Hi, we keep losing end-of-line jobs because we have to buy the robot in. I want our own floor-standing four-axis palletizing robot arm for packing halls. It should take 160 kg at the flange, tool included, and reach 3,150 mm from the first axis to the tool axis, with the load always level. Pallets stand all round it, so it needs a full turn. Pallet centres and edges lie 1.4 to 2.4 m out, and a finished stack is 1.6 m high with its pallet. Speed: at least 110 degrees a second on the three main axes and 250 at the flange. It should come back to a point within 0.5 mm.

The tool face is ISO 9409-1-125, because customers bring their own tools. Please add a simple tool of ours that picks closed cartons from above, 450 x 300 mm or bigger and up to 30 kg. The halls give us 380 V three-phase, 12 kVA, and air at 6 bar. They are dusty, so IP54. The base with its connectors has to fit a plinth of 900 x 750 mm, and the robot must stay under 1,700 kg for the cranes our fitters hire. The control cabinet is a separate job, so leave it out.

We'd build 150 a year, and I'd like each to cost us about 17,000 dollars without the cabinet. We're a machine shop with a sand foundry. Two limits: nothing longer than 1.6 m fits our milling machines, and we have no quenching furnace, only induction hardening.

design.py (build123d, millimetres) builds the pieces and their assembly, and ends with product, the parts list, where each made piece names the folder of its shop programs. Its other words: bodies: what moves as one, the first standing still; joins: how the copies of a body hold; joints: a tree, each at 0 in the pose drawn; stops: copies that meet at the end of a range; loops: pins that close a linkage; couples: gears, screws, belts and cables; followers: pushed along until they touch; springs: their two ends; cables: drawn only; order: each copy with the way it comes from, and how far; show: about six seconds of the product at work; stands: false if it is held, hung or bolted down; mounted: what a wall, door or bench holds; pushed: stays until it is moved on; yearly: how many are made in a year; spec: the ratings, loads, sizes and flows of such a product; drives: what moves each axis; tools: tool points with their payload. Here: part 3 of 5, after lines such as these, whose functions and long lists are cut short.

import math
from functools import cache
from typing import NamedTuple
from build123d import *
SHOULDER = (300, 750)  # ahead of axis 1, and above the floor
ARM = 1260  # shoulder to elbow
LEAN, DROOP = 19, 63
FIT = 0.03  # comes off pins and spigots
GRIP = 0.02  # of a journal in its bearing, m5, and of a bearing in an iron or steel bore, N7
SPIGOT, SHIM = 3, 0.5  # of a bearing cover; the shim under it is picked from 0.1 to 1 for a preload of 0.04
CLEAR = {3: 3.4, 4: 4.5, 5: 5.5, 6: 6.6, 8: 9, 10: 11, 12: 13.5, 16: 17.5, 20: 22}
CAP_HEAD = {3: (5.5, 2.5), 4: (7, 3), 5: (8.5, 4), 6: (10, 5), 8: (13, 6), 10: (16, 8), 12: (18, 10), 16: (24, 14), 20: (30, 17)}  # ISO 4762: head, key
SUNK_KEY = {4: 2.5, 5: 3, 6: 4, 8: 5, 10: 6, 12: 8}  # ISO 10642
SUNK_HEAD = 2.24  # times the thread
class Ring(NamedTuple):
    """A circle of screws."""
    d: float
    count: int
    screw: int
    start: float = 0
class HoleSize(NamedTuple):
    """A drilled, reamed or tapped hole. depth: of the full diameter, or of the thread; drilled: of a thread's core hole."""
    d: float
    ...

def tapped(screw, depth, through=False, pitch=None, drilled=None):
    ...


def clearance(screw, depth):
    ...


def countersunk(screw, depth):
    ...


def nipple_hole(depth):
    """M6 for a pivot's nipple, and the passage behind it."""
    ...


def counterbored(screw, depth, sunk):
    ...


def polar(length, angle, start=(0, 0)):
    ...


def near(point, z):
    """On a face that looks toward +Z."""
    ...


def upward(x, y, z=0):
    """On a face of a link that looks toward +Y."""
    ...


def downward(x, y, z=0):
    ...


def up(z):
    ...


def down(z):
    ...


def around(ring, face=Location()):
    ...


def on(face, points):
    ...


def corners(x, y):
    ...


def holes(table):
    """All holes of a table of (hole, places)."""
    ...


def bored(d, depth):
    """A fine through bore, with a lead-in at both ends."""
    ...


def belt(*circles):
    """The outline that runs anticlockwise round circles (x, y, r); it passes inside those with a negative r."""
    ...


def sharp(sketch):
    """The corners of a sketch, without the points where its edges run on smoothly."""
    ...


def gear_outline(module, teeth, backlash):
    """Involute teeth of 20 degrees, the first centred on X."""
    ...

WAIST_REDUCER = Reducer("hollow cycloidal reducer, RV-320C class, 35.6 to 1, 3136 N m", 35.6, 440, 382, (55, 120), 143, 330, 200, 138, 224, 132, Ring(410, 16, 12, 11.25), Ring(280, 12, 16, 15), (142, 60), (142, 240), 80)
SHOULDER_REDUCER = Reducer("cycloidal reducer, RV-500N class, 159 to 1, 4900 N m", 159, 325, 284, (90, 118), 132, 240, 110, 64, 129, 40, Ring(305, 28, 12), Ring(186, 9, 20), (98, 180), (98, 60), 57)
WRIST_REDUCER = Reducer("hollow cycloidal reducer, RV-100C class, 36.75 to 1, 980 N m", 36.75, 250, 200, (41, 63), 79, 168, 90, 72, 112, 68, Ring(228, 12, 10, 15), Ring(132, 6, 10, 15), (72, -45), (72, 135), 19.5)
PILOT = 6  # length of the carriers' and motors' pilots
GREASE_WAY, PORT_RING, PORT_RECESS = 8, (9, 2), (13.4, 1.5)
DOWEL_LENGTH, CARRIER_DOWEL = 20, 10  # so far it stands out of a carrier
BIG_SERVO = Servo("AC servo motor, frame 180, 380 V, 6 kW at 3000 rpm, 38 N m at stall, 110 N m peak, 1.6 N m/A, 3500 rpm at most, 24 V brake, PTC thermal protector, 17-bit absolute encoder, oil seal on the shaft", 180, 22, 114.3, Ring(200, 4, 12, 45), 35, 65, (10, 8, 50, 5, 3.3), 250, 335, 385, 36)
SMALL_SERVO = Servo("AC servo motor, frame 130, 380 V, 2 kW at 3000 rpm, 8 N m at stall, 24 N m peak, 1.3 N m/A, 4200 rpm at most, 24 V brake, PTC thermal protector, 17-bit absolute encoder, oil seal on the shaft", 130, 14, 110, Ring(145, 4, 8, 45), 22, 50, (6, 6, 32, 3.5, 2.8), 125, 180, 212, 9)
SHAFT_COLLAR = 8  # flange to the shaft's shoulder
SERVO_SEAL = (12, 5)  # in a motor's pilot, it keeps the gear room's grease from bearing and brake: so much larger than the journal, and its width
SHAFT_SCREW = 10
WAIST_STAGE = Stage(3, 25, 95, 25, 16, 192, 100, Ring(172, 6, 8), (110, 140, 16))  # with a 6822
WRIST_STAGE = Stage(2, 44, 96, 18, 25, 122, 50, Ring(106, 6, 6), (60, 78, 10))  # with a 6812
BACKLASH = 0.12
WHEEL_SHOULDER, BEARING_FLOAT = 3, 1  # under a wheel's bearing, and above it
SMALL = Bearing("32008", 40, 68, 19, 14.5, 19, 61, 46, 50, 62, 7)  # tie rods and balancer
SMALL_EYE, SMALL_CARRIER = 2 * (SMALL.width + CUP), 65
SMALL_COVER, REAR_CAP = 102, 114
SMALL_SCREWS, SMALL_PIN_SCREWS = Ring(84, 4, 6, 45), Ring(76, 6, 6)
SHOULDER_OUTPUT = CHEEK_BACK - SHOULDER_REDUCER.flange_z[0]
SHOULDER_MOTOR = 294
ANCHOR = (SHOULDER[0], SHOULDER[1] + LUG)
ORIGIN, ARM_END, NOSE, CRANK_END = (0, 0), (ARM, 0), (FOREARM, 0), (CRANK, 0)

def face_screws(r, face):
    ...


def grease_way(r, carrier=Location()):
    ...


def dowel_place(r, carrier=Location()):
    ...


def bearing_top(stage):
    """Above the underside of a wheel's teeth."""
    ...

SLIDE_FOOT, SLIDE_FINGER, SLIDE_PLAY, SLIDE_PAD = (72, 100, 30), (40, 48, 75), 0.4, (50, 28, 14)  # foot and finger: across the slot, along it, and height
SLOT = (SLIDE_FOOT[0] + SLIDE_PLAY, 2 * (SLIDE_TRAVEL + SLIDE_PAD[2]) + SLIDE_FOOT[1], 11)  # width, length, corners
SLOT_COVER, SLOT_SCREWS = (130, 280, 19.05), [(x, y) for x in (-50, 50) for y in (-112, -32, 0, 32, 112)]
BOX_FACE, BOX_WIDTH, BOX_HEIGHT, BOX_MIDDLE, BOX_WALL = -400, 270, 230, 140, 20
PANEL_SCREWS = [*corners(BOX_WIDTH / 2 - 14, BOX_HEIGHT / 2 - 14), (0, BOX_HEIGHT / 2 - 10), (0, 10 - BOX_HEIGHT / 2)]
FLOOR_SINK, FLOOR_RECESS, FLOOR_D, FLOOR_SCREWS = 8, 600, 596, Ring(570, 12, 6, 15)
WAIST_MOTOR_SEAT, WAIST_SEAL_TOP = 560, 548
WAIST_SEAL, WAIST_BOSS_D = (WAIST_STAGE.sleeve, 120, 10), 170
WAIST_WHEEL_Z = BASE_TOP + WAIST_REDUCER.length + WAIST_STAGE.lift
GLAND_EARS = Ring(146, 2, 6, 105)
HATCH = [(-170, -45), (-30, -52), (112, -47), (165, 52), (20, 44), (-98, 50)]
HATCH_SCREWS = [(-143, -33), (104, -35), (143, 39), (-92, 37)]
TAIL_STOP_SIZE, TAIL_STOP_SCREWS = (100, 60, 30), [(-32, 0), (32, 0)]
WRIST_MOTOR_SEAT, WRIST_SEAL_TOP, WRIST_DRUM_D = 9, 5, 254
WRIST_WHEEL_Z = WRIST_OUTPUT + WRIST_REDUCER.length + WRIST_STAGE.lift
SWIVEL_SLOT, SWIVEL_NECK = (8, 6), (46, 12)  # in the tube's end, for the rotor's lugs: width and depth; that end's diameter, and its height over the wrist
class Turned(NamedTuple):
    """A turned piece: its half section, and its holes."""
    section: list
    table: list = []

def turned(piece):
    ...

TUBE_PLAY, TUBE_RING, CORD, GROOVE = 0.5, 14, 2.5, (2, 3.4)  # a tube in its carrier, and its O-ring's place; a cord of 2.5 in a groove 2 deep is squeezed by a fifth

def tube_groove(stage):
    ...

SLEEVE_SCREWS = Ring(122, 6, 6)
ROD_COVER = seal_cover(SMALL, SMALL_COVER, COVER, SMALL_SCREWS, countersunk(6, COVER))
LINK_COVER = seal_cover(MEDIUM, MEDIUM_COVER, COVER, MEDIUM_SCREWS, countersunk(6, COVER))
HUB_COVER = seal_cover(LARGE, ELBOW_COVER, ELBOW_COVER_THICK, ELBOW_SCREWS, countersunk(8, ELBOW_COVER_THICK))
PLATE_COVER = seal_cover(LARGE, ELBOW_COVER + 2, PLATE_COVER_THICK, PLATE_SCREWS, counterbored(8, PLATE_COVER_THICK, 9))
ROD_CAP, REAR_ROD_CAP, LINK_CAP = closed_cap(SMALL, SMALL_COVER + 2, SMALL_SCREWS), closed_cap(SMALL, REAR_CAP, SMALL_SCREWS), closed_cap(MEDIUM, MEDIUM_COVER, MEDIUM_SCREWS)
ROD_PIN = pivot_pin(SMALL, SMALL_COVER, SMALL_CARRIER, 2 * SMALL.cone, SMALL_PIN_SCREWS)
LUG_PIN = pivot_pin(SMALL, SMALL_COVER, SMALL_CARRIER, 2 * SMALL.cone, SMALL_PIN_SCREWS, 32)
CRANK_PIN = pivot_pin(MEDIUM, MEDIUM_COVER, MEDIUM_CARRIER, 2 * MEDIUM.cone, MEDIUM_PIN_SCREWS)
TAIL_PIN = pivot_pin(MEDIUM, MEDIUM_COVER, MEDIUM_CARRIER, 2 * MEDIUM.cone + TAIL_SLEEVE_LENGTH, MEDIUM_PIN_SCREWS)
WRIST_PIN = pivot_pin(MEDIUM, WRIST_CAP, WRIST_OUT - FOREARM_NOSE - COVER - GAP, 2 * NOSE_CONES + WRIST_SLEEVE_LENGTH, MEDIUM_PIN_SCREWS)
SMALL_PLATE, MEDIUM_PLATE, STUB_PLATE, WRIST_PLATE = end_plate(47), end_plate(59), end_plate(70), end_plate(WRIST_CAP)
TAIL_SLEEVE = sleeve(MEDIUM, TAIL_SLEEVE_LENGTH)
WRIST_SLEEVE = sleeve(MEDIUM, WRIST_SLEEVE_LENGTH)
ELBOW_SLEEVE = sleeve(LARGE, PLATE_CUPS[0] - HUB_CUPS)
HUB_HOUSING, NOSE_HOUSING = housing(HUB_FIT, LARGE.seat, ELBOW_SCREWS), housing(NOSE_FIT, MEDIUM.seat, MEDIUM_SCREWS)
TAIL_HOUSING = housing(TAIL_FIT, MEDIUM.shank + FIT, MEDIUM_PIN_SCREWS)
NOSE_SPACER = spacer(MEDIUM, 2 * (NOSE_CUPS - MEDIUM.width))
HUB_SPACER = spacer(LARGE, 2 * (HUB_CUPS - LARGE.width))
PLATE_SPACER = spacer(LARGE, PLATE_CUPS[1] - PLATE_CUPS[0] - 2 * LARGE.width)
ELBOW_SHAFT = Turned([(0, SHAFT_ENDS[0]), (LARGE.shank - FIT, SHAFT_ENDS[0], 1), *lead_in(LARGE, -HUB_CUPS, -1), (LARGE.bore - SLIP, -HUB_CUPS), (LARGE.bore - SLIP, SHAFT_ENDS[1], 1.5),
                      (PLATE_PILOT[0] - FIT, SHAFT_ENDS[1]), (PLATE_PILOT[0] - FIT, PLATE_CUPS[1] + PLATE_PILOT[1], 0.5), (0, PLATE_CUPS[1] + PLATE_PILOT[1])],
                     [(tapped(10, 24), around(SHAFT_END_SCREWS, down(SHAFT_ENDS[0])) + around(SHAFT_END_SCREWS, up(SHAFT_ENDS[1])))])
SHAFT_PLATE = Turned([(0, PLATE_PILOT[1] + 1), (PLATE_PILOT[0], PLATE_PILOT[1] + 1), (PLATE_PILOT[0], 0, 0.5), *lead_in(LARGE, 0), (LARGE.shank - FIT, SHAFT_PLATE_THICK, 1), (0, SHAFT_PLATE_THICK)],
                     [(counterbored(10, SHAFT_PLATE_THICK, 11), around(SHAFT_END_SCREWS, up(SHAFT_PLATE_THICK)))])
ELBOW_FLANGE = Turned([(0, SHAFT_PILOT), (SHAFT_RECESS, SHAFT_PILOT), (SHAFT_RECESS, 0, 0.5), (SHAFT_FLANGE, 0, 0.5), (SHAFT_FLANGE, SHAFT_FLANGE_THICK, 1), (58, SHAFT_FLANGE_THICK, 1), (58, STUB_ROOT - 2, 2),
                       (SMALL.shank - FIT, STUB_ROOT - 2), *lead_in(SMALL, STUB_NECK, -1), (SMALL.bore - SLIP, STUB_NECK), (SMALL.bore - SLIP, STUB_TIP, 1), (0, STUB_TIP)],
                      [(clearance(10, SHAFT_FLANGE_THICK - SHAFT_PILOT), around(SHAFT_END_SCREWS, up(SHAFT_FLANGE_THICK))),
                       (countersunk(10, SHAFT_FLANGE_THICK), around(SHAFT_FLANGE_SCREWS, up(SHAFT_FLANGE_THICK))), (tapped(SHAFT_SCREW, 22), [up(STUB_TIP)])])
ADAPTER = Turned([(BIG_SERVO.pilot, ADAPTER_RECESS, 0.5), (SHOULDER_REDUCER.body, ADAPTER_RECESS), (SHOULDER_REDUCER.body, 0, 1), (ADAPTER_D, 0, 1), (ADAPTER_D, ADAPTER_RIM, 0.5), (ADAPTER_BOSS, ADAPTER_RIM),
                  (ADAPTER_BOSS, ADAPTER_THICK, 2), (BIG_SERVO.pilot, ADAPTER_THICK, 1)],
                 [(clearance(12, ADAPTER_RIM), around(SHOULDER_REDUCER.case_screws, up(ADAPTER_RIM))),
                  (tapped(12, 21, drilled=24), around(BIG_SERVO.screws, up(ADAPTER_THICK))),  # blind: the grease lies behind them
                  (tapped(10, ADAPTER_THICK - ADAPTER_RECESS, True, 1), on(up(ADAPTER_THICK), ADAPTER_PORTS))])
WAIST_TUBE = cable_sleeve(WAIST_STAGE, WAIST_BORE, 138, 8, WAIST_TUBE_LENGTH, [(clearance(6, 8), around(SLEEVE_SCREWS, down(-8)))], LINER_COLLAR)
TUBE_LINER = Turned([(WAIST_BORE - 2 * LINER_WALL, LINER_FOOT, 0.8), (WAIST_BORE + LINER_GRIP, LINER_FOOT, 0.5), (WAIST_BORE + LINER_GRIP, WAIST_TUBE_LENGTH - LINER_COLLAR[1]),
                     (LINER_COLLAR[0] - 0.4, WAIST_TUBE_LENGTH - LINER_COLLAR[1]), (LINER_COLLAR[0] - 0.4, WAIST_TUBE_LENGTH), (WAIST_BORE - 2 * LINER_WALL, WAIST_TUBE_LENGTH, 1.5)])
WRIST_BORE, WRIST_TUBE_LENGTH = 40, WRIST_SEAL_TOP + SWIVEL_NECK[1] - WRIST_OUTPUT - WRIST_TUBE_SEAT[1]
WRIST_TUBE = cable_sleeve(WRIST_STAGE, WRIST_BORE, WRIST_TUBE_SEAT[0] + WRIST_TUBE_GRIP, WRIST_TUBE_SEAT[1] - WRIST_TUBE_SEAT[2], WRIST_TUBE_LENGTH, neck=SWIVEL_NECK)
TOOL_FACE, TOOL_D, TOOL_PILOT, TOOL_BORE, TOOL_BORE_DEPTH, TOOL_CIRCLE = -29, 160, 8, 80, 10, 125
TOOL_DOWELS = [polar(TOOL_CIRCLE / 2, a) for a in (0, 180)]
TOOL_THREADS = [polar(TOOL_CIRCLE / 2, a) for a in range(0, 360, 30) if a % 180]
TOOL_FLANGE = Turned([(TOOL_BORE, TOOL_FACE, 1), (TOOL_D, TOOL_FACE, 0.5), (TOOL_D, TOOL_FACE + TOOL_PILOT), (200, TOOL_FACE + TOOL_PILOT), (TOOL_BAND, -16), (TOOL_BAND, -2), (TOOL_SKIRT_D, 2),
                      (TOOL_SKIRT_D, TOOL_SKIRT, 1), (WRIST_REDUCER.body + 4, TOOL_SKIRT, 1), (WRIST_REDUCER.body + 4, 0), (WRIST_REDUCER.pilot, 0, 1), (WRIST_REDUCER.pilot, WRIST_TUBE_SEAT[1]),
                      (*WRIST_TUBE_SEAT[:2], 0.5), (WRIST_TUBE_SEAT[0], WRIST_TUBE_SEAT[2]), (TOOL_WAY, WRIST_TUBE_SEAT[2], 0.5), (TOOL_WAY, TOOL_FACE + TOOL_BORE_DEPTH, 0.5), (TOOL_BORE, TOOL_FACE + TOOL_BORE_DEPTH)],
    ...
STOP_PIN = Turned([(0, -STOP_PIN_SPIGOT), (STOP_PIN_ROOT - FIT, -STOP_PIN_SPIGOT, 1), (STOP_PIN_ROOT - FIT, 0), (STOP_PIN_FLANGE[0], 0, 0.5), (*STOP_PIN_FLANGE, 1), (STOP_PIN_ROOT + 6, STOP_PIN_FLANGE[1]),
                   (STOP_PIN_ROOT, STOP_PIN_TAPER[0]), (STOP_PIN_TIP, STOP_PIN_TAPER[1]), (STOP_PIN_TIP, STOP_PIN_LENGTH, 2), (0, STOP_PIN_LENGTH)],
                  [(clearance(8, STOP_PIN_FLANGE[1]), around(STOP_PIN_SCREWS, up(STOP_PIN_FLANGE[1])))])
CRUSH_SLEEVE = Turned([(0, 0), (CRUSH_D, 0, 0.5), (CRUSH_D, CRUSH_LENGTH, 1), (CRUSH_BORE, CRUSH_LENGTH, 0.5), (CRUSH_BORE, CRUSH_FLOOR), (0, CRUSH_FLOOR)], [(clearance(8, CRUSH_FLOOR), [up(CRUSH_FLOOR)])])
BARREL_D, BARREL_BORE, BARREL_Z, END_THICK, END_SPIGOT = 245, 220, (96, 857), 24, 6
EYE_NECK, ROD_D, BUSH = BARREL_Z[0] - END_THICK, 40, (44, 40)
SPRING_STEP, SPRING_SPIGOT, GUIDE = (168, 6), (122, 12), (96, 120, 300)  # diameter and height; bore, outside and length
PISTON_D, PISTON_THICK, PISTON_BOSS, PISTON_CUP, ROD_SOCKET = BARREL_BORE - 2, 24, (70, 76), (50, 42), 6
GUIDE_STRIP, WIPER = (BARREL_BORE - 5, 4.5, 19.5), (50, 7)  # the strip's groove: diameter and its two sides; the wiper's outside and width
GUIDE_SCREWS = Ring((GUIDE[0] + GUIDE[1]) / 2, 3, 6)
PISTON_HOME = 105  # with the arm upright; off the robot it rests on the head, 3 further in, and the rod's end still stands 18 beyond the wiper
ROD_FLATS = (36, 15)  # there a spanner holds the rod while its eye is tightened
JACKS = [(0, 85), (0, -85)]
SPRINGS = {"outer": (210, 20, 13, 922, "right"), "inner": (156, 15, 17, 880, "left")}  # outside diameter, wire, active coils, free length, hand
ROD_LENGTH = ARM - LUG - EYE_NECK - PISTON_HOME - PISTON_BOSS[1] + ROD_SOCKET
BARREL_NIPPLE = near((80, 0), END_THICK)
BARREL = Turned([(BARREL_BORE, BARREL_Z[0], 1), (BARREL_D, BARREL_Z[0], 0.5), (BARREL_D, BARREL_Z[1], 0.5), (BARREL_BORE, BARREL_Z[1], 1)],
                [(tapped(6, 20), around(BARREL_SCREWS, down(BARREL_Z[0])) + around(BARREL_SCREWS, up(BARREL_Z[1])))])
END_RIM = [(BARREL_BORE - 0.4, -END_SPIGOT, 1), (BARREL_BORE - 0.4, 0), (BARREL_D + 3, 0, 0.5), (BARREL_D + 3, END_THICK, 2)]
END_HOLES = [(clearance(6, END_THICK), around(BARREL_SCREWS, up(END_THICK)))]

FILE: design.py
BARREL_HEAD = Turned([(CLEAR[20], -END_SPIGOT, 0.5), *END_RIM, (CLEAR[20], END_THICK, 0.5)], [*END_HOLES, (nipple_hole(END_THICK + END_SPIGOT), [BARREL_NIPPLE]),
                     (tapped(10, END_THICK + END_SPIGOT, True, 1), on(up(END_THICK), JACKS))])
FOOT_STEP, BUSH_TOP = -END_SPIGOT - SPRING_STEP[1], END_THICK - WIPER[1] - 1

BARREL_FOOT = Turned([(BUSH[0], BUSH_TOP - BUSH[1], 0.5), (GUIDE[0] - 0.2, BUSH_TOP - BUSH[1], 2), (GUIDE[0] - 0.2, FOOT_STEP), (SPRING_STEP[0], FOOT_STEP, 1), (SPRING_STEP[0], -END_SPIGOT), *END_RIM,
                      (WIPER[0], END_THICK, 0.5), (WIPER[0], END_THICK - WIPER[1]), (BUSH[0], END_THICK - WIPER[1], 0.5)],
                     [*END_HOLES, (clearance(6, END_THICK - FOOT_STEP), around(GUIDE_SCREWS, up(END_THICK)))])
SPRING_GUIDE = Turned([(GUIDE[0], 0, 1), (GUIDE[1], 0, 0.5), (GUIDE[1], GUIDE[2], 4), (GUIDE[0], GUIDE[2], 1)], [(tapped(6, 18), around(GUIDE_SCREWS, down(0)))])
PISTON_STEP = PISTON_THICK + SPRING_STEP[1]
PISTON_TOP = PISTON_STEP + SPRING_SPIGOT[1]
PISTON = Turned([(PISTON_CUP[0], 0, 1), (PISTON_D, 0, 1), (PISTON_D, GUIDE_STRIP[1]), GUIDE_STRIP[:2], GUIDE_STRIP[::2], (PISTON_D, GUIDE_STRIP[2]), (PISTON_D, PISTON_THICK, 1),
                 (SPRING_STEP[0], PISTON_THICK), (SPRING_STEP[0], PISTON_STEP, 1), (SPRING_SPIGOT[0], PISTON_STEP), (SPRING_SPIGOT[0], PISTON_TOP, 2), (PISTON_BOSS[0], PISTON_TOP), (*PISTON_BOSS, 2),
                 (ROD_D + 0.2, PISTON_BOSS[1], 1), (ROD_D + 0.2, PISTON_BOSS[1] - ROD_SOCKET), (CLEAR[20], PISTON_BOSS[1] - ROD_SOCKET), (CLEAR[20], PISTON_CUP[1], 0.5), PISTON_CUP],
                [(HoleSize(16, PISTON_TOP, True), around(Ring(94, 4, 0), up(PISTON_TOP)))])  # air and grease pass here
BALANCER_ROD = Turned([(0, 0), (ROD_D, 0, 1), (ROD_D, ROD_LENGTH, 1), (0, ROD_LENGTH)], [(tapped(20, 34), [down(0), up(ROD_LENGTH)])])
BALANCER_EYE_FACES = (up(SMALL_EYE / 2), down(-SMALL_EYE / 2))
BALANCER_EYE_NECK = Pos(EYE_NECK, 0, 0) * Rot(0, 90, 0)
BALANCER_EYE_OUTLINE = [(0, 0, SMALL_COVER / 2 + 1), (EYE_NECK - 3, -21, 3), (EYE_NECK - 3, 21, 3)]
BALANCER_EYE_HOLES = [(bored(SMALL.seat, SMALL_EYE), BALANCER_EYE_FACES[:1]), (tapped(6, 14), [p for face in BALANCER_EYE_FACES for p in around(SMALL_SCREWS, face)]), (tapped(20, 24, drilled=28), [BALANCER_EYE_NECK])]

# Gripper post; z = 0 lies on the tool flange, and z points down.
POST_LENGTH, POST_D, POST_FLANGE, POST_FOOT = 87, 78, 14, 108
DOWEL_OUT = 6  # of the tool flange; the post's blind hole keeps it in
POST_SCREWS, POST_PORT, POST_PORT_D = Ring(94, 6, 6), Pos(POST_D / 2, 0, 46) * Rot(0, 90, 0), 28
POST_GROMMET = (19, POST_PORT_D + 1, 20)  # it grips the leads: bore, outside and length
POST = Turned([(50, -8, 1), (TOOL_BORE - FIT, -8, 0.5), (TOOL_BORE - FIT, 0), (TOOL_D, 0, 0.5), (TOOL_D, POST_FLANGE, 1), (POST_D, POST_FLANGE), (POST_D, POST_LENGTH - POST_FLANGE), (POST_FOOT, POST_LENGTH - POST_FLANGE),
               (POST_FOOT, POST_LENGTH, 0.5), (50, POST_LENGTH, 1)],
              [(clearance(10, POST_FLANGE), on(up(POST_FLANGE), TOOL_THREADS)), (HoleSize(10, DOWEL_OUT + 2, reamed=True), on(down(0), TOOL_DOWELS[:1])),
               (tapped(6, POST_FLANGE, True), around(POST_SCREWS, up(POST_LENGTH))), (HoleSize(POST_PORT_D, 20, True), [POST_PORT])])


def make_rod_cover():
    return turned(ROD_COVER)


def make_link_cover():
    return turned(LINK_COVER)


def make_hub_cover():
    return turned(HUB_COVER)


def make_plate_cover():
    return turned(PLATE_COVER)


def make_rod_cap():
    return turned(ROD_CAP)


def make_rear_rod_cap():
    return turned(REAR_ROD_CAP)


def make_link_cap():
    return turned(LINK_CAP)


def make_rod_pin():
    return turned(ROD_PIN)


def make_lug_pin():
    return turned(LUG_PIN)


def make_crank_pin():
    return turned(CRANK_PIN)


def make_tail_pin():
    return turned(TAIL_PIN)


def make_wrist_pin():
    return turned(WRIST_PIN)


def make_small_plate():
    return turned(SMALL_PLATE)


def make_medium_plate():
    return turned(MEDIUM_PLATE)


def make_stub_plate():
    return turned(STUB_PLATE)


def make_wrist_plate():
    return turned(WRIST_PLATE)


def make_tail_sleeve():
    return turned(TAIL_SLEEVE)


def make_wrist_sleeve():
    return turned(WRIST_SLEEVE)


def make_elbow_sleeve():
    return turned(ELBOW_SLEEVE)


def make_hub_housing():
    return turned(HUB_HOUSING)


def make_nose_housing():
    return turned(NOSE_HOUSING)


def make_tail_housing():
    return turned(TAIL_HOUSING)


def make_nose_spacer():
    return turned(NOSE_SPACER)


def make_hub_spacer():
    return turned(HUB_SPACER)


def make_plate_spacer():
    return turned(PLATE_SPACER)


def make_elbow_shaft():
    return turned(ELBOW_SHAFT)


def make_shaft_plate():
    return turned(SHAFT_PLATE)


def make_elbow_flange():
    return turned(ELBOW_FLANGE)


def make_adapter():
    return turned(ADAPTER)


def make_waist_tube():
    return turned(WAIST_TUBE)


def make_wrist_tube():
    with BuildPart() as part:
        add(turned(WRIST_TUBE))
        with BuildSketch(Plane.XY.offset(WRIST_TUBE_LENGTH)):
            Rectangle(WRIST_STAGE.sleeve, SWIVEL_SLOT[0])
        extrude(amount=-SWIVEL_SLOT[1], mode=Mode.SUBTRACT)
    return part.part


def make_tool_flange():
    return turned(TOOL_FLANGE)


def make_barrel():
    return turned(BARREL)


def make_barrel_head():
    return turned(BARREL_HEAD)


def make_barrel_foot():
    return turned(BARREL_FOOT)


def make_piston():
    return turned(PISTON)


def make_balancer_rod():
    with BuildPart() as rod:
        add(turned(BALANCER_ROD))
        with BuildSketch(Plane.XY.offset(ROD_LENGTH)):
            Rectangle(2 * ROD_D, ROD_D)
            Rectangle(ROD_FLATS[0], ROD_D, mode=Mode.SUBTRACT)
        extrude(amount=-ROD_FLATS[1], mode=Mode.SUBTRACT)
    return rod.part


def make_spring_guide():
    return turned(SPRING_GUIDE)


def make_stop_pin():
    return turned(STOP_PIN)


def make_crush_sleeve():
    return turned(CRUSH_SLEEVE)


def slide_outline(sizes):
    with BuildSketch(mode=Mode.PRIVATE) as outline:
        RectangleRounded(*sizes[:2], SLOT[2] + 1 if sizes is SLIDE_FOOT else 4)
    return outline.sketch


def make_stop_slide():
    with BuildPart() as slide:
        for sizes in (SLIDE_FOOT, SLIDE_FINGER):
            extrude(slide_outline(sizes), amount=sizes[2])
    return slide.part


def make_tube_liner():
    return turned(TUBE_LINER)


def make_post():
    return turned(POST)


def make_balancer_eye():
    with BuildPart() as eye:
        extrude(belt(*BALANCER_EYE_OUTLINE), amount=SMALL_EYE / 2, both=True)
        add(holes(BALANCER_EYE_HOLES), mode=Mode.SUBTRACT)
    return eye.part


def balancer_length(lean):
    return math.dist(polar(ARM, 90 - lean, SHOULDER), ANCHOR)


STROKE = balancer_length(LEAN) - balancer_length(0)
SPRING_ROOM = BARREL_Z[1] - END_SPIGOT - PISTON_HOME - PISTON_THICK - STROKE
SPRING_FITTED = {"outer": SPRING_ROOM, "inner": SPRING_ROOM - 2 * SPRING_STEP[1]}


def coil_spring(name):
    d, wire, *_ = SPRINGS[name]
    with BuildPart() as spring:
        with BuildSketch():
            Circle(d / 2)
            Circle(d / 2 - wire, mode=Mode.SUBTRACT)
        extrude(amount=SPRING_FITTED[name])
    return spring.part


def make_outer_spring():
    return coil_spring("outer")


def make_inner_spring():
    return coil_spring("inner")


# ---------------------------------------------------------------- spur stages of axes 1 and 4; z = 0 is the teeth's underside
# Nothing is quenched: the teeth are finish-hobbed in tempered steel and then gas-nitrided 0.3 deep, and so keep their form.
PINION_RECESS = (48, 5)  # the end plate of axis 1's pinion lies in it


def wheel_blank(stage, r):
    """It sits on the centre gear's pilot; its hub carries that gear's second bearing."""
    d, bore, seat, shoulder, top = stage.module * (stage.wheel + 2), stage.sleeve + 2, stage.bearing[0] + GRIP, stage.width + WHEEL_SHOULDER, bearing_top(stage)
    return Turned([(r.sun, 0, 0.5), (d, 0), (d, stage.width), (seat + 6, stage.width), (seat + 6, shoulder), (seat, shoulder), (seat, top, 0.5), (bore, top, 0.5), (bore, PILOT + 1), (r.sun, PILOT + 1)],
                  [(countersunk(stage.screws.screw, stage.width), around(stage.screws, up(stage.width)))])


def pinion_blank(stage, servo, length, recess=None):
    d, hub = stage.module * (stage.pinion + 2), servo.shaft + 18
    mouth = [(servo.shaft, recess[1], 0.5), recess, (recess[0], 0, 0.5)] if recess else [(servo.shaft, 0, 0.5)]
    return Turned([*mouth, (d, 0), (d, stage.width + 1), (hub, stage.width + 1), (hub, length, 1), (servo.shaft, length, 0.5)])


WAIST_WHEEL, WRIST_WHEEL = wheel_blank(WAIST_STAGE, WAIST_REDUCER), wheel_blank(WRIST_STAGE, WRIST_REDUCER)
WAIST_PINION = pinion_blank(WAIST_STAGE, BIG_SERVO, WAIST_MOTOR_SEAT - SHAFT_COLLAR - WAIST_WHEEL_Z, PINION_RECESS)
WRIST_PINION = pinion_blank(WRIST_STAGE, SMALL_SERVO, WRIST_MOTOR_SEAT - SHAFT_COLLAR - WRIST_WHEEL_Z)


def keyway(servo, z0, z1):
    """The hub's keyway to DIN 6885."""
    return Pos(0, -servo.key[0] / 2, z0) * Solid.make_box(servo.shaft / 2 + servo.key[4], servo.key[0], z1 - z0)


def gear(blank, module, teeth, servo=None):
    length = max(p[1] for p in blank.section)
    with BuildPart() as part:
        add(turned(blank))
        with BuildSketch():
            Circle(module * (teeth / 2 + 2))
            add(gear_outline(module, teeth, BACKLASH), mode=Mode.SUBTRACT)
        extrude(amount=length, mode=Mode.SUBTRACT)
        if servo:
            add(keyway(servo, 0, length), mode=Mode.SUBTRACT)
    return part.part


def make_waist_wheel():
    return gear(WAIST_WHEEL, WAIST_STAGE.module, WAIST_STAGE.wheel)


def make_wrist_wheel():
    return gear(WRIST_WHEEL, WRIST_STAGE.module, WRIST_STAGE.wheel)


def make_waist_pinion():
    return gear(WAIST_PINION, WAIST_STAGE.module, WAIST_STAGE.pinion, BIG_SERVO)


def make_wrist_pinion():
    return gear(WRIST_PINION, WRIST_STAGE.module, WRIST_STAGE.pinion, SMALL_SERVO)


# ---------------------------------------------------------------- sheet pieces
SHEET, GUARD_BEND, GUARD_LENGTH, TALL_GUARD_LENGTH = 1.9, 10, 262, 332  # a guard is a U over a motor, in the motor's frame; that of axis 1 reaches up to the encoder
GUARD_HALF = BIG_SERVO.square / 2
GUARD_SCREWS = [(x, 62) for x in (-44, 44)]  # in the bosses for its eye bolts
GUARD_SIDE_SCREW = (-40, BIG_SERVO.flange / 2)


def guard_screws(out):
    """The places of the guard's screws, so far outside the motor's flange."""
    y, z = GUARD_SIDE_SCREW
    return [upward(x, GUARD_HALF + out, z) for x, z in GUARD_SCREWS] + [Pos(way * (GUARD_HALF + out), y, z) * Rot(0, way * 90, 0) for way in (1, -1)]


def motor_guard(length):
    with BuildPart() as guard:
        with BuildSketch(Plane.XY.offset(1)):
            RectangleRounded(2 * (GUARD_HALF + SHEET), 2 * (GUARD_HALF + SHEET), GUARD_BEND + SHEET)
            RectangleRounded(2 * GUARD_HALF, 2 * GUARD_HALF, GUARD_BEND, mode=Mode.SUBTRACT)
            with Locations((0, GUARD_BEND - GUARD_HALF)):
                Rectangle(300, 40, align=(Align.CENTER, Align.MAX), mode=Mode.SUBTRACT)
        extrude(amount=length)
        add(holes([(clearance(6, SHEET), guard_screws(SHEET))]), mode=Mode.SUBTRACT)
    return guard.part


def make_motor_guard():
    return motor_guard(GUARD_LENGTH)


def make_tall_guard():
    return motor_guard(TALL_GUARD_LENGTH)


def hatch_outline():
    with BuildSketch() as outline:
        Polygon(*HATCH, align=None)
        fillet(outline.vertices().filter_by(lambda v: abs(v.X) > 50), 3)
        with Locations(*HATCH_SCREWS):
            Circle(CLEAR[5] / 2, mode=Mode.SUBTRACT)
    return outline.sketch


def make_hatch():
    with BuildPart() as hatch:
        extrude(hatch_outline(), amount=SHEET)
    return hatch.part


SLOT_COVER_HOLES = [(countersunk(12, SLOT_COVER[2]), on(up(SLOT_COVER[2]), SLOT_SCREWS))]


def slot_cover_outline():
    with BuildSketch() as outline:
        RectangleRounded(*SLOT_COVER[:2], 8)
        RectangleRounded(SLIDE_FINGER[0] + 4, SLOT[1] - SLIDE_FOOT[1] + SLIDE_FINGER[1] + 4, 6, mode=Mode.SUBTRACT)
    return outline.sketch


def make_slot_cover():
    with BuildPart() as cover:
        extrude(slot_cover_outline(), amount=SLOT_COVER[2])
        add(holes(SLOT_COVER_HOLES), mode=Mode.SUBTRACT)
    return cover.part


PANEL_THICK, GASKET = 6.35, 2.4
PANEL_WASHER = (6.4, 12, 1.6)  # ISO 7089, in the holes of the gasket, which is squeezed by a third
SOCKETS = {"power": ((-72, 0), 130), "signal": ((-10, 0), 103)}  # middle, and screw spacing of the 24 B and 16 B bulkhead housings
SOCKET_WIDTH, SOCKET_SCREWS = 43, 32
AIR_PORTS, EARTH_STUD = [(45, 62), (85, 62)], (85, -72)
BOARD, BOARD_AT, BOARD_SCREWS, STANDOFF = (70, 84, 1.6), (64, -10), corners(30, 37), 10
CELL_HOLDERS, HOLDER_PEGS, PEG_HOLE = [(2, 26), (22, 26)], [(6, -2.75), (-6, -49.23)], 2.64  # two AA holders, by their plus pins


def socket_screws(name):
    (x, y), spacing = SOCKETS[name]
    return [(x + u, y + v) for u, v in corners(SOCKET_SCREWS / 2, spacing / 2)]


PANEL_HOLES = [(tapped(4, PANEL_THICK, True), on(up(PANEL_THICK), socket_screws("power") + socket_screws("signal"))), (tapped(16, PANEL_THICK, True, 1.5), on(up(PANEL_THICK), AIR_PORTS)),
               (tapped(6, PANEL_THICK, True), on(up(PANEL_THICK), [EARTH_STUD])), (tapped(3, PANEL_THICK, True), on(near(BOARD_AT, PANEL_THICK), BOARD_SCREWS))]


def panel_outline(gasket=False):
    with BuildSketch() as outline:
        RectangleRounded(BOX_WIDTH, BOX_HEIGHT, 14)
        with Locations(*PANEL_SCREWS):
            Circle((PANEL_WASHER[1] if gasket else CLEAR[6]) / 2, mode=Mode.SUBTRACT)
        if gasket:
            RectangleRounded(BOX_WIDTH - 2 * BOX_WALL - 10, BOX_HEIGHT - 2 * BOX_WALL, 30, mode=Mode.SUBTRACT)
        else:
            for middle, spacing in SOCKETS.values():
                with Locations(middle):
                    RectangleRounded(35, spacing - 18, 3, mode=Mode.SUBTRACT)
    return outline.sketch


def make_panel():
    with BuildPart() as panel:
        extrude(panel_outline(), amount=PANEL_THICK)
        add(holes(PANEL_HOLES), mode=Mode.SUBTRACT)
    return panel.part


def make_panel_gasket():
    with BuildPart() as gasket:
        extrude(panel_outline(gasket=True), amount=GASKET)
    return gasket.part


# The base's floor plate; its gasket is squeezed as the panel's is, round the same washers
FLOOR_PLATE, FLOOR_GASKET_BORE = 4.76, 542
FLOOR_PLATE_HOLES = [(countersunk(FLOOR_SCREWS.screw, FLOOR_PLATE), around(FLOOR_SCREWS, up(FLOOR_PLATE)))]


def floor_outline(gasket=False):
    with BuildSketch() as outline:
        Circle(FLOOR_D / 2)
        if gasket:
            Circle(FLOOR_GASKET_BORE / 2, mode=Mode.SUBTRACT)
            with Locations(*around(FLOOR_SCREWS)):
                Circle(PANEL_WASHER[1] / 2, mode=Mode.SUBTRACT)
    return outline.sketch


def make_floor_plate():
    with BuildPart() as plate:
        extrude(floor_outline(), amount=FLOOR_PLATE)
        add(holes(FLOOR_PLATE_HOLES), mode=Mode.SUBTRACT)
    return plate.part


def make_floor_gasket():
    with BuildPart() as gasket:
        extrude(floor_outline(gasket=True), amount=GASKET)
    return gasket.part


# The gland turns with the turret and grips the leads, so that they twist in the waist tube and the base: four screws squeeze its rubber between two plates, and its bore keeps it from spreading.
# The leads are threaded through before their contacts go into the sockets.
GLAND_D, GLAND_THICK, GLAND_SQUEEZED, GLAND_GRIP, BUNDLE_D = WAIST_SEAL[1] + 2, 8, 6.8, 0.5, 28
GLAND_PLATE, GLAND_BACKING, GLAND_PLATE_D, GLAND_ROOM = 4.76, 4.76, WAIST_SEAL[1] - 2, 3  # the plates' holes are so much wider than the leads
GLAND_SCREWS, GLAND_SCREW_HOLE = Ring(104, 4, 4, 60), 6  # the rubber closes round the screws as it is squeezed
GLAND_BACKING_HOLES = [(tapped(GLAND_SCREWS.screw, GLAND_BACKING, True), around(GLAND_SCREWS, up(GLAND_BACKING)))]
BUNDLE = (-14, -14)  # the place of the leads that run up the arm
LANES = {(1, "power"): (-12, 29), (1, "signal"): (-30, 14), (2, "power"): (16, 27), (2, "signal"): (31, 10), (3, "power"): (29, -11), (3, "signal"): (16, -31)}
LEAD = {"power": 16, "signal": 8}


def gland_outline(d=GLAND_D, room=-GLAND_GRIP, rings=(GLAND_SCREWS,)):
    with BuildSketch() as outline:
        Circle(d / 2)
        if GLAND_EARS in rings:
            SlotCenterToCenter(GLAND_EARS.d, 18, rotation=GLAND_EARS.start)
            fillet(sharp(outline.sketch), 4)
        for place, lead in [(BUNDLE, BUNDLE_D), *[(lane, LEAD[kind]) for (_, kind), lane in LANES.items()]]:
            with Locations(place):
                Circle((lead + room) / 2, mode=Mode.SUBTRACT)
        for ring in rings:
            with Locations(*around(ring)):
                Circle((CLEAR[ring.screw] if room > 0 else GLAND_SCREW_HOLE) / 2, mode=Mode.SUBTRACT)
    return outline.sketch


def gland_plate_outline():
    return gland_outline(GLAND_PLATE_D, GLAND_ROOM, (GLAND_SCREWS, GLAND_EARS))


def gland_backing_outline():
    return gland_outline(GLAND_PLATE_D, GLAND_ROOM, ())


def make_gland_plate():
    with BuildPart() as plate:
        extrude(gland_plate_outline(), amount=GLAND_PLATE)
    return plate.part


def make_gland_backing():
    with BuildPart() as plate:
        extrude(gland_backing_outline(), amount=GLAND_BACKING)
        add(holes(GLAND_BACKING_HOLES), mode=Mode.SUBTRACT)
    return plate.part


def make_harness_gland():
    with BuildPart() as gland:
        extrude(gland_outline(), amount=GLAND_THICK)
    return gland.part


def make_battery_board():
    with BuildPart() as board:
        with BuildSketch():
            Rectangle(*BOARD[:2])
            with Locations(*BOARD_SCREWS):
                Circle(1.6, mode=Mode.SUBTRACT)
            with Locations(*CELL_HOLDERS), Locations(*HOLDER_PEGS):
                Circle(PEG_HOLE / 2, mode=Mode.SUBTRACT)
        extrude(amount=BOARD[2])
    return board.part


# ---------------------------------------------------------------- vacuum gripper; z points down
# Its 54 cells hold 2.2 kN at 0.6 bar of vacuum. With a friction of 0.5 and a factor of 1.5 that carries cartons of 35 kg at full speed and reach, and of 60 kg at two thirds of it.
# The 160 kg are the flange's rating, for the clamp or fork that heavier goods take. Each cell draws through a jet, so an uncovered one leaks only 7 l/min.
# To let go, each ejector shuts its supply valve and opens its blow-off valve, which lets 200 l/min in behind the non-return valve: the bar's 0.9 l are at room pressure in 0.2 s.
BAR_LENGTH, BAR_WIDTH, BAR_HEIGHT, BAR_WALL, BAR_ROOF, BAR_PITCH = 412, 110, 38, 4, 13, 114
BAR_SLOT = (2.5, 6)  # along each side: depth and height
BAR_PORTS = [(y, BAR_HEIGHT / 2 + z) for y, z in corners(BAR_WIDTH / 2 - 8, BAR_HEIGHT / 2 - 8)]
BAR_SCREWS, EJECTOR_AT, EJECTOR_SIZE, EJECTOR_SCREWS, VACUUM_PORT = corners(78, BAR_WIDTH / 2 - 7), 142, (128, 60, 24), [(-50, 0), (26, 0)], -14
GRIP_PLATE, GRIP_PLATE_AT = (180, BAR_PITCH + BAR_WIDTH, 12.7), -15
SUCTION_HOLES = [(44 * i, 30 * j) for i in range(-4, 5) for j in (-1, 0, 1)]
BAR_CAP, FOAM, FOAM_SIZE, SUCTION_SLOT = 9.53, 10, (BAR_LENGTH - 2, BAR_WIDTH - 2, 5), (36, 22)
JET, BAR_GASKET = 1, (1, 0.85)  # the gasket free, and squeezed
BAR_ENDS = [Location(Plane((way * BAR_LENGTH / 2, 0, 0), x_dir=(0, way, 0), z_dir=(way, 0, 0))) for way in (1, -1)]
BAR_HOLES = [(counterbored(6, BAR_HEIGHT, 8), on(up(BAR_HEIGHT), [(GRIP_PLATE_AT + x, y) for x, y in BAR_SCREWS])), (tapped(5, 8.5, drilled=10), on(down(0), [(EJECTOR_AT + x, y) for x, y in EJECTOR_SCREWS])),
             (HoleSize(18, BAR_ROOF, True), on(down(0), [(EJECTOR_AT + VACUUM_PORT, 0)])), (HoleSize(JET, BAR_WALL, True), on(up(BAR_HEIGHT), SUCTION_HOLES)),
             (tapped(5, 16), [p for end in BAR_ENDS for p in on(end, BAR_PORTS)])]
GRIP_PLATE_SCREWS = [(GRIP_PLATE_AT + x, way * BAR_PITCH / 2 + y) for x, y in BAR_SCREWS for way in (1, -1)]
GRIP_PLATE_HOLES = [(countersunk(6, GRIP_PLATE[2]), around(POST_SCREWS, up(GRIP_PLATE[2]))), (tapped(6, GRIP_PLATE[2], True), on(up(GRIP_PLATE[2]), GRIP_PLATE_SCREWS))]
BAR_CAP_HOLES = [(countersunk(5, BAR_CAP), on(up(BAR_CAP), BAR_PORTS))]


def bar_section(slots=True):
    """The extrusion: one vacuum chamber, with a land for a screw in each corner and a slot in each side."""
    with BuildSketch() as section:
        with Locations((0, BAR_HEIGHT / 2)):
            RectangleRounded(BAR_WIDTH, BAR_HEIGHT, 3)
        with Locations((0, (BAR_HEIGHT + BAR_ROOF - BAR_WALL) / 2)):
            RectangleRounded(BAR_WIDTH - 28, BAR_HEIGHT - BAR_ROOF - BAR_WALL, 4, mode=Mode.SUBTRACT)
        if slots:
            with Locations((BAR_WIDTH / 2, BAR_HEIGHT / 2), (-BAR_WIDTH / 2, BAR_HEIGHT / 2)):
                RectangleRounded(2 * BAR_SLOT[0], BAR_SLOT[1], 1, mode=Mode.SUBTRACT)
    return section.sketch


def make_gripper_bar():
    with BuildPart() as bar:
        extrude(BAR_ENDS[0] * bar_section(), amount=-BAR_LENGTH)
        add(holes(BAR_HOLES), mode=Mode.SUBTRACT)
    return bar.part


def bar_gasket_outline():
    with BuildSketch() as outline:
        add(bar_section(slots=False))
        with Locations(*BAR_PORTS):
            Circle(CLEAR[5] / 2, mode=Mode.SUBTRACT)
    return outline.sketch


def make_bar_gasket():
    with BuildPart() as gasket:
        extrude(bar_gasket_outline(), amount=BAR_GASKET[0])
    return gasket.part


def bar_cap_outline():
    with BuildSketch() as outline:
        with Locations((0, BAR_HEIGHT / 2 + 3)):
            RectangleRounded(BAR_WIDTH + 2, BAR_HEIGHT + 8, 4)
    return outline.sketch


def make_bar_cap():
    with BuildPart() as cap:
        extrude(bar_cap_outline(), amount=BAR_CAP)
        add(holes(BAR_CAP_HOLES), mode=Mode.SUBTRACT)
    return cap.part


def foam_outline():
    with BuildSketch() as outline:
        RectangleRounded(*FOAM_SIZE)
        with Locations(*SUCTION_HOLES):
            SlotOverall(*SUCTION_SLOT, mode=Mode.SUBTRACT)
    return outline.sketch


def make_foam_pad():
    with BuildPart() as foam:
        extrude(foam_outline(), amount=FOAM)
    return foam.part


def make_gripper_plate():
    with BuildPart() as plate:
        with BuildSketch():
            with Locations((GRIP_PLATE_AT, 0)):
                RectangleRounded(*GRIP_PLATE[:2], 8)
        extrude(amount=GRIP_PLATE[2])
        add(holes(GRIP_PLATE_HOLES), mode=Mode.SUBTRACT)
    return plate.part


# ---------------------------------------------------------------- bought pieces
def spun(*points):
    return turned(Turned(list(points)))


def tube(bore, d, z0, z1):
    return spun((bore, z0), (d, z0), (d, z1), (bore, z1))


@cache
def cap_screw(d, length):
    """ISO 4762."""
    head, key = CAP_HEAD[d]
    with BuildPart() as screw:
        add(spun((0, -length), (d, -length, 0.1 * d), (d, 0), (head, 0), (head, d, 0.1 * d), (0, d)))
        with BuildSketch(Plane.XY.offset(d)):
            RegularPolygon(key / 2, 6, major_radius=False)
        extrude(amount=-0.55 * d, mode=Mode.SUBTRACT)
    return screw.part

@cache
def sunk_screw(d, length):
    """ISO 10642."""
    with BuildPart() as screw:
        add(spun((0, -length), (d, -length, 0.1 * d), (d, (1 - SUNK_HEAD) * d / 2), (SUNK_HEAD * d, 0), (0, 0)))
        with BuildSketch():
            RegularPolygon(SUNK_KEY[d] / 2, 6, major_radius=False)
        extrude(amount=-0.44 * d, mode=Mode.SUBTRACT)
    return screw.part


def fitting(d, thread, flats, hexagon, top, bore=0):
    """A hexagon on a thread: nipples, unions and standoffs; top is the half section above the hexagon."""
    with BuildPart() as part:
        with BuildSketch():
            RegularPolygon(flats / 2, 6, major_radius=False)
        extrude(amount=hexagon)
        add(spun((0, -thread), (d, -thread, 0.3), (d, hexagon), *top, (0, top[-1][1])))
        if bore:
            Cylinder(bore / 2, 200, mode=Mode.SUBTRACT)
    return part.part


CONTACT = 13  # angle of the taper bearings' raceways


def raceway(b, z, side_):
    """The diameter of the cup's (1) or the cone's (-1) raceway, or of the rollers' circle (0), at height z."""
    roller = 0.23 * (b.outside - b.bore)
    return (b.bore + b.outside) / 2 + 2 * (z - b.width / 2) * math.tan(math.radians(CONTACT)) + side_ * roller / math.cos(math.radians(CONTACT))


def bearing_cup(b):
    return spun((raceway(b, 0, 1) + 0.1, 0), (b.outside, 0, 1), (b.outside, b.cup), (raceway(b, b.cup, 1) + 0.1, b.cup))


def bearing_cone(b):
    """The cone, with its set of rollers drawn as one ring."""
    low, high, first_end, last_end = (share * b.width for share in (0.15, 0.85, 0.22, 0.78))
    return spun((b.bore, b.setback), (raceway(b, low, -1) + 2, b.setback), (raceway(b, low, -1) + 2, low), (raceway(b, first_end, 1), first_end), (raceway(b, last_end, 1), last_end),
                (raceway(b, high, -1) + 4, high), (raceway(b, high, -1) + 4, b.width), (b.bore, b.width, 0.5))


def shim(b):
    return tube(b.shim, b.outside - 0.2, 0, SHIM)


def lip_seal(shaft, d, width, cover=FIT):
    """DIN 3760 A; z = 0 is the air side. cover."""
    lip = shaft - cover
    return spun((shaft + 3, 0), (d, 0, 0.5), (d, width, 0.5), (d - 4, width), (d - 4, 0.3 * width), (shaft + 5, 0.3 * width), (shaft + 5, 0.9 * width), (shaft + 2, 0.9 * width), (lip, 0.75 * width), (lip, 0.65 * width))


def parallel_key(s):
    """DIN 6885 A, in its shaft's frame."""
    width, height, length, depth, _ = s.key
    with BuildPart() as key:
        with BuildSketch(Plane.YZ.offset(s.shaft / 2 - depth)):
            with Locations((0, 3 + length / 2 - s.shaft_length)):
                SlotOverall(length, width, rotation=90)
        extrude(amount=height)
    return key.part


def o_ring(bore, cord=CORD, z=0):
    with BuildPart() as ring:
        with BuildSketch(Plane.XZ):
            with Locations(((bore + cord) / 2, z)):
                Circle(cord / 2)
        revolve(axis=Axis.Z)
    return ring.part


def spigot_ring(d, z):
    return o_ring(d - 2 * GROOVE[0], z=z)


def o_ring_groove(d, z):
    return tube(d - 2 * GROOVE[0], d + 1, z - GROOVE[1] / 2, z + GROOVE[1] / 2)


def tube_ring(stage):
    """The stock size that is stretched a little into a tube's groove."""
    return math.floor(tube_groove(stage)[0])


# Servo motors
def sockets(s):
    """The power and the encoder socket: place, thread."""
    return [(downward(0.13 * s.square, 8 - s.square / 2, (s.body + s.rear) / 2), 28), (downward(-0.16 * s.square, 8 - s.square / 2, s.rear - 18), 20)]


def journal(s):
    return s.shaft + 5


def servo_bearings(s):
    return (0, s.body - 14)


CAP_SCREW, CAP_RIM = (5, 12), 10  # of an encoder's cap


def cap_screw_places(s):
    return around(Ring(0.66 * s.square, 4, CAP_SCREW[0], 45), up(s.rear + CAP_RIM))


def servo_holes(s):
    return [(clearance(s.screws.screw, s.flange), around(s.screws, up(s.flange))), (HoleSize(CAP_SCREW[0], CAP_SCREW[1] + 0.5), cap_screw_places(s))] + [(tapped(6, 12), guard_screws(0))] * (s is BIG_SERVO)


def rotor_holes(s):
    return [(tapped(SHAFT_SCREW, 30), [down(-s.shaft_length)])]


def servo_frame(s):
    q = s.square
    with BuildPart() as frame:
        with BuildSketch() as flange:
            Rectangle(q, q)
            chamfer(flange.vertices(), 0.07 * q)
        extrude(amount=s.flange)
        for z0, z1, size in ((s.flange, s.body - 6, q - 12), (s.body - 6, s.body, q - 20), (s.body, s.rear, q - 16)):
            with BuildSketch(Plane.XY.offset(z0)) as section:
                Rectangle(size, size)
                with Locations(*corners(q / 2, q / 2)):
                    RectangleRounded(0.34 * q, 0.34 * q, 0.08 * q, mode=Mode.SUBTRACT)
                fillet(sharp(section.sketch), 3)
            extrude(amount=z1 - z0)
        with BuildSketch(Plane.XY.offset(s.rear)):  # the encoder's cap, and its ears
            RegularPolygon(0.28 * q, 8, major_radius=False, rotation=22.5)
        extrude(amount=s.length - s.rear, taper=3)
        with BuildSketch(Plane.XY.offset(s.rear)):
            for angle in (45, 135):
                SlotCenterToCenter(0.66 * q, 14, rotation=angle)
        extrude(amount=CAP_RIM)
        with BuildSketch(Plane.XY.offset(s.rear)):  # the terminal cover under it
            with Locations((0, -0.34 * q)):
                RectangleRounded(0.3 * q, 0.2 * q, 4)
        extrude(amount=0.6 * (s.length - s.rear), taper=3)
        with BuildSketch(Plane.XZ.offset(8 - q / 2)):  # the rating plate's pad
            with Locations((0, s.rear - 0.16 * q)):
                RectangleRounded(0.5 * q, 0.26 * q, 3)
        extrude(amount=-4)
        add([Pos(x, y, s.rear) * cap_screw(6, 6) for x, y in corners(0.4 * q, 0.26 * q)])  # the brake housing's screws
        if s is BIG_SERVO:
            add([place * spun((0, -8), (20, -8), (18, 0), (0, 0)) for place in guard_screws(0)[:2]])
        add(spun((0, -PILOT), (s.pilot - FIT, -PILOT, 0.5), (s.pilot - FIT, 0), (0, 0)))
        add([place * spun((0, 0), (d, 0), (d, 16, 0.5), (d - 6, 16), (d - 6, 4), (0, 4)) for place, d in sockets(s)])
        seat, back = 2 * journal(s), servo_bearings(s)[1]
        add(spun((0, -PILOT), (journal(s) + 1, -PILOT), (journal(s) + 1, 0), (seat, 0), (seat, 18), (0.8 * q, 18), (0.8 * q, back - 4), (seat, back - 4), (seat, s.body + 4), (0.72 * q, s.body + 4),
                 (0.72 * q, s.rear - 8), (0.45 * q, s.rear - 8), (0.45 * q, s.length - 5), (0, s.length - 5)), mode=Mode.SUBTRACT)
        add(tube(journal(s), journal(s) + SERVO_SEAL[0], -PILOT, SERVO_SEAL[1] - PILOT), mode=Mode.SUBTRACT)
        add(o_ring_groove(s.pilot, -PILOT / 2), mode=Mode.SUBTRACT)
        add(holes(servo_holes(s)), mode=Mode.SUBTRACT)
    return frame.part


def servo_stator(s):
    q, z0, z1, head = s.square, 22, s.body - 22, 0.1 * s.square
    return spun((0.54 * q, z0, 3), (0.74 * q, z0, 3), (0.74 * q, z0 + head), (0.8 * q, z0 + head), (0.8 * q, z1 - head), (0.74 * q, z1 - head), (0.74 * q, z1, 3), (0.54 * q, z1, 3),
                (0.54 * q, z1 - head), (0.5 * q, z1 - head), (0.5 * q, z0 + head), (0.54 * q, z0 + head))


def servo_rotor(s):
    core, z0, z1 = 0.5 * s.square - 1.4, 22 + 0.1 * s.square, s.body - 22 - 0.1 * s.square
    with BuildPart() as rotor:
        add(spun((0, -s.shaft_length), (s.shaft - FIT, -s.shaft_length, 1), (s.shaft - FIT, -SHAFT_COLLAR), (journal(s) - FIT, -SHAFT_COLLAR), (journal(s) - FIT, 18), (journal(s) + 6, 18), (journal(s) + 6, z0), (core, z0), (core, z1),
                 (journal(s) + 6, z1), (journal(s) + 6, s.body - 14), (journal(s) - FIT, s.body - 14), (journal(s) - FIT, s.rear - 10), (10, s.rear - 10), (10, s.length - 10), (0, s.length - 10)))
        add(parallel_key(s), mode=Mode.SUBTRACT)
        add(holes(rotor_holes(s)), mode=Mode.SUBTRACT)
    return rotor.part


def ball_bearing(bore, d, width):
    """A sealed ball bearing in one piece."""
    a, b = bore + 0.3 * (d - bore), d - 0.3 * (d - bore)
    return spun((bore, 0, 0.5), (a, 0), (a, 1), (b, 1), (b, 0), (d, 0, 0.5), (d, width, 0.5), (b, width), (b, width - 1), (a, width - 1), (a, width), (bore, width, 0.5))


def servo_bearing(s):
    return ball_bearing(journal(s), 2 * journal(s), 18)


def servo_seal(s):
    """Its lip looks into the gear room."""
    return down(SERVO_SEAL[1] - PILOT) * lip_seal(journal(s), journal(s) + SERVO_SEAL[0], SERVO_SEAL[1])


def bearing_ring(sizes, outer):
    """A bearing's outer ring with the balls or rollers and the seals, or its inner ring."""
    bore, d, width = sizes
    a, b = bore + 0.3 * (d - bore), d - 0.3 * (d - bore)
    if outer:
        return spun((a + 0.1, 1), (b, 1), (b, 0), (d, 0, 1), (d, width, 1), (b, width), (b, width - 1), (a + 0.1, width - 1))
    return spun((bore, 0, 1), (a, 0), (a, width), (bore, width, 1))


def servo_brake(s):
    z0, z1, d = s.body + 4, s.rear - 12, 0.72 * s.square
    return spun((journal(s) + 1, z0 + 2), (d - 16, z0 + 2), (d - 16, z0), (d, z0), (d, z1 - 14), (d - 14, z1 - 14), (d - 14, z1 - 6), (d, z1 - 6), (d, z1), (journal(s) + 1, z1))


def servo_encoder(s):
    d = 0.45 * s.square
    return spun((10.2, s.rear - 6), (d, s.rear - 6), (d, s.rear), (d - 10, s.rear), (d - 10, s.length - 9, 1), (10.2, s.length - 9))


PLUG_AXIS = 1.3  # a plug's lead leaves this many threads, and 8 mm more, from its socket's foot


def angle_plug(d):
    """A keyed right-angle plug with a coupling nut; its lead leaves along -Y."""
    with BuildPart() as plug:
        add(spun((d, 2), (d + 7, 2, 1), (d + 7, 22, 1), (d, 22), (d, (PLUG_AXIS + 0.5) * d + 10, 0.2 * d), (0, (PLUG_AXIS + 0.5) * d + 10), (0, 16), (d, 16)))
        add(downward(0, 0, PLUG_AXIS * d + 8) * spun((0, 0), (0.86 * d, 0), (0.86 * d, d), (d, d), (d, 1.6 * d, 2), (0, 1.6 * d)))
    return plug.part


# Cycloidal reducers
def pin_circle(r):
    return round(0.91 * r.body)


def level(r, *shares):
    return [round(share * r.length, 1) for share in shares]


def pin_radius(r):
    return 0.016 * r.body


def crank_places(r):
    return around(Ring(r.crank_circle, 3, 0, 60))


def posts(r, room=0):
    with BuildSketch() as sectors:
        for angle in (0, 120, 240):
            Polygon(ORIGIN, polar(r.body, angle - 29), polar(r.body, angle + 29), align=None)
        Circle(0.39 * r.body, mode=Mode.INTERSECT)
        Circle(0.275 * r.body, mode=Mode.SUBTRACT)
        with Locations(*crank_places(r)):
            Circle((r.crank_circle - r.sun + 1) / 2, mode=Mode.SUBTRACT)
        if room:
            offset(amount=room)
    return sectors.sketch


def reducer_case(r):
    (foot, first, last), bore, (low, high) = level(r, 0.07, 0.31, 0.71), pin_circle(r), r.flange_z
    with BuildPart() as case:
        add(spun((bore, foot), (r.body - FIT, foot, 1), (r.body - FIT, low), (r.flange, low, 1), (r.flange, high, 1), (r.body - FIT, high), (r.body - FIT, r.length, 1), (bore, r.length)))
        add(o_ring_groove(r.body, r.length - 4), mode=Mode.SUBTRACT)
        with BuildSketch(Plane.XY.offset(first)):  # the ring of pins
            with PolarLocations(bore / 2, 40):
                Circle(pin_radius(r))
        extrude(amount=last - first)
        add(holes([(clearance(r.case_screws.screw, high - low), around(r.case_screws, up(high)))]), mode=Mode.SUBTRACT)
    return case.part


def bearing_seat(r):
    return r.face - 0.04 * r.body


CARRIER_SCREW_SEAT = 100


def carrier_holes(r):
    table = [(HoleSize(GREASE_WAY, level(r, 0.29)[0], True, counterbore=PORT_RECESS), [grease_way(r) * down(0)]), (HoleSize(10, DOWEL_LENGTH - CARRIER_DOWEL), [dowel_place(r) * down(0)])]
    if r is SHOULDER_REDUCER:
        top = level(r, 0.94)[0]
        return [*table, (counterbored(r.face_screws.screw, top, top - CARRIER_SCREW_SEAT), face_screws(r, up(top)))]
    return [*table, (tapped(r.face_screws.screw, 1.8 * r.face_screws.screw), face_screws(r, down(0)))] + [(tapped(6, 14), around(SLEEVE_SCREWS, down(-PILOT)))] * (r is WAIST_REDUCER)


def centre_race(r):
    """The ball bearing of a hollow reducer's centre gear: bore, outside, and its two faces."""
    return (r.sun - 6, r.bore + 14, *level(r, 0.78, 0.89))


def centre_bearing(r):
    bore, d, low, high = centre_race(r)
    return ball_bearing(bore, d, high - low)


def reducer_carrier(r, stage=None):
    step, floor, roof, lip, top = level(r, 0.16, 0.29, 0.73, 0.86, 0.94)
    inside = stage.sleeve + TUBE_PLAY if stage else 0
    with BuildPart() as carrier:
        add(spun((inside, -PILOT), (r.pilot - FIT, -PILOT, 1), (r.pilot - FIT, 0), (r.face, 0, 1), (r.face, step), (bearing_seat(r), step), (bearing_seat(r), floor), (inside, floor)))
        add(spun((r.bore, roof), (bearing_seat(r), roof), (bearing_seat(r), lip), (r.face, lip), (r.face, top, 1), (r.bore, top)))
        extrude(up(floor) * posts(r), amount=roof - floor)
        with Locations(*[place * up(r.length / 2) for place in crank_places(r)]):
            Cylinder(0.045 * r.body, 0.72 * r.length, mode=Mode.SUBTRACT)
        if stage:
            add(tube(r.bore - 1, centre_race(r)[1], *centre_race(r)[2:]), mode=Mode.SUBTRACT)
        add(holes(carrier_holes(r)), mode=Mode.SUBTRACT)
    return carrier.part


def main_bearing(r):
    """An angular-contact ball bearing: its outer and inner rings, with the row of balls that runs between them."""
    low, high = level(r, 0.16, 0.29)
    inner, outer = bearing_seat(r) + 0.1, pin_circle(r)
    ball = min(0.36 * (outer - inner), 0.8 * (high - low))
    with BuildPart() as bearing:
        add(tube(inner + 1.6 * ball, outer, 0, high - low))
        add(tube(inner, inner + 0.4 * ball, 0, high - low))
        with BuildSketch(Plane.XZ):
            with Locations(((inner + ball) / 2 + 0.05, (high - low) / 2)):
                Circle(ball / 2 - 0.1)
        revolve(axis=Axis.Z)
    return bearing.part


def reducer_seal(r):
    low, high = level(r, 0.07, 0.14)
    return up(low) * lip_seal(r.face, pin_circle(r), high - low, 0.12 * (pin_circle(r) - r.face))


def cycloid_disc(r):
    """39 lobes for 40 pins, drawn clear of them."""
    tip = pin_circle(r) / 2 - pin_radius(r) - 0.5
    with BuildPart() as disc:
        with BuildSketch():
            Circle(tip)
            with PolarLocations(tip + 0.5 * pin_radius(r), 39):
                Circle(1.3 * pin_radius(r), mode=Mode.SUBTRACT)
            Circle(r.bore / 2, mode=Mode.SUBTRACT)
            add(posts(r, 1.5), mode=Mode.SUBTRACT)
            with Locations(*crank_places(r)):
                Circle(0.06 * r.body, mode=Mode.SUBTRACT)
        extrude(amount=level(r, 0.13)[0])
    return disc.part


def crankshaft(r):
    """Two journals, two throws and a spur gear."""
    z, end, throw, wheel = level(r, 0.14, 0.3, 0.46, 0.56, 0.72, 0.86), 0.09 * r.body, 0.12 * r.body - 0.1, r.crank_circle - r.sun - 0.4
    return spun((0, z[0] + 0.1), (end, z[0] + 0.1), (end, z[1]), (throw, z[1]), (throw, z[2]), (wheel, z[2]), (wheel, z[3]), (throw, z[3]), (throw, z[4]), (end, z[4]), (end, z[5] - 0.1), (0, z[5] - 0.1))


INPUT_TIP = level(SHOULDER_REDUCER, 0.45)[0]
MOTOR_ABOVE_OUTPUT = SHOULDER_MOTOR - SHOULDER_OUTPUT


def input_gear():
    r, s = SHOULDER_REDUCER, BIG_SERVO
    top, floor = MOTOR_ABOVE_OUTPUT - SHAFT_COLLAR, MOTOR_ABOVE_OUTPUT - s.shaft_length - 1
    with BuildPart() as pinion:
        add(spun((CLEAR[SHAFT_SCREW], INPUT_TIP), (r.sun, INPUT_TIP, 1), (r.sun, floor - 10), (r.bore - 4, floor - 6), (r.bore - 4, top, 1), (s.shaft, top, 0.5), (s.shaft, floor), (CLEAR[SHAFT_SCREW], floor)))
        add(keyway(s, floor, top), mode=Mode.SUBTRACT)
    return pinion.part


def centre_gear(r, stage):
    low, collar, top, bore = level(r, 0.45)[0], r.length - 4, r.length + stage.lift, stage.sleeve + 4
    seat, _, z0, z1 = centre_race(r)
    return Turned([(bore, low), (r.sun, low), (r.sun, z0 - FIT), (seat - FIT, z0 - FIT), (seat - FIT, z1 + FIT), (r.sun, z1 + FIT), (r.sun, collar), (stage.hub, collar), (stage.hub, top),
                   (r.sun - FIT, top), (r.sun - FIT, top + PILOT, 0.5), (bore, top + PILOT)],
                  [(tapped(stage.screws.screw, top - collar, True), around(stage.screws, up(top)))])


def tail_stop():
    with BuildPart() as block:
        with BuildSketch():
            RectangleRounded(*TAIL_STOP_SIZE[:2], 6)
        extrude(amount=TAIL_STOP_SIZE[2], taper=6)
        add(holes([(counterbored(8, TAIL_STOP_SIZE[2], 20), on(up(TAIL_STOP_SIZE[2]), TAIL_STOP_SCREWS))]), mode=Mode.SUBTRACT)
    return block.part


SOCKET_BACK = 40
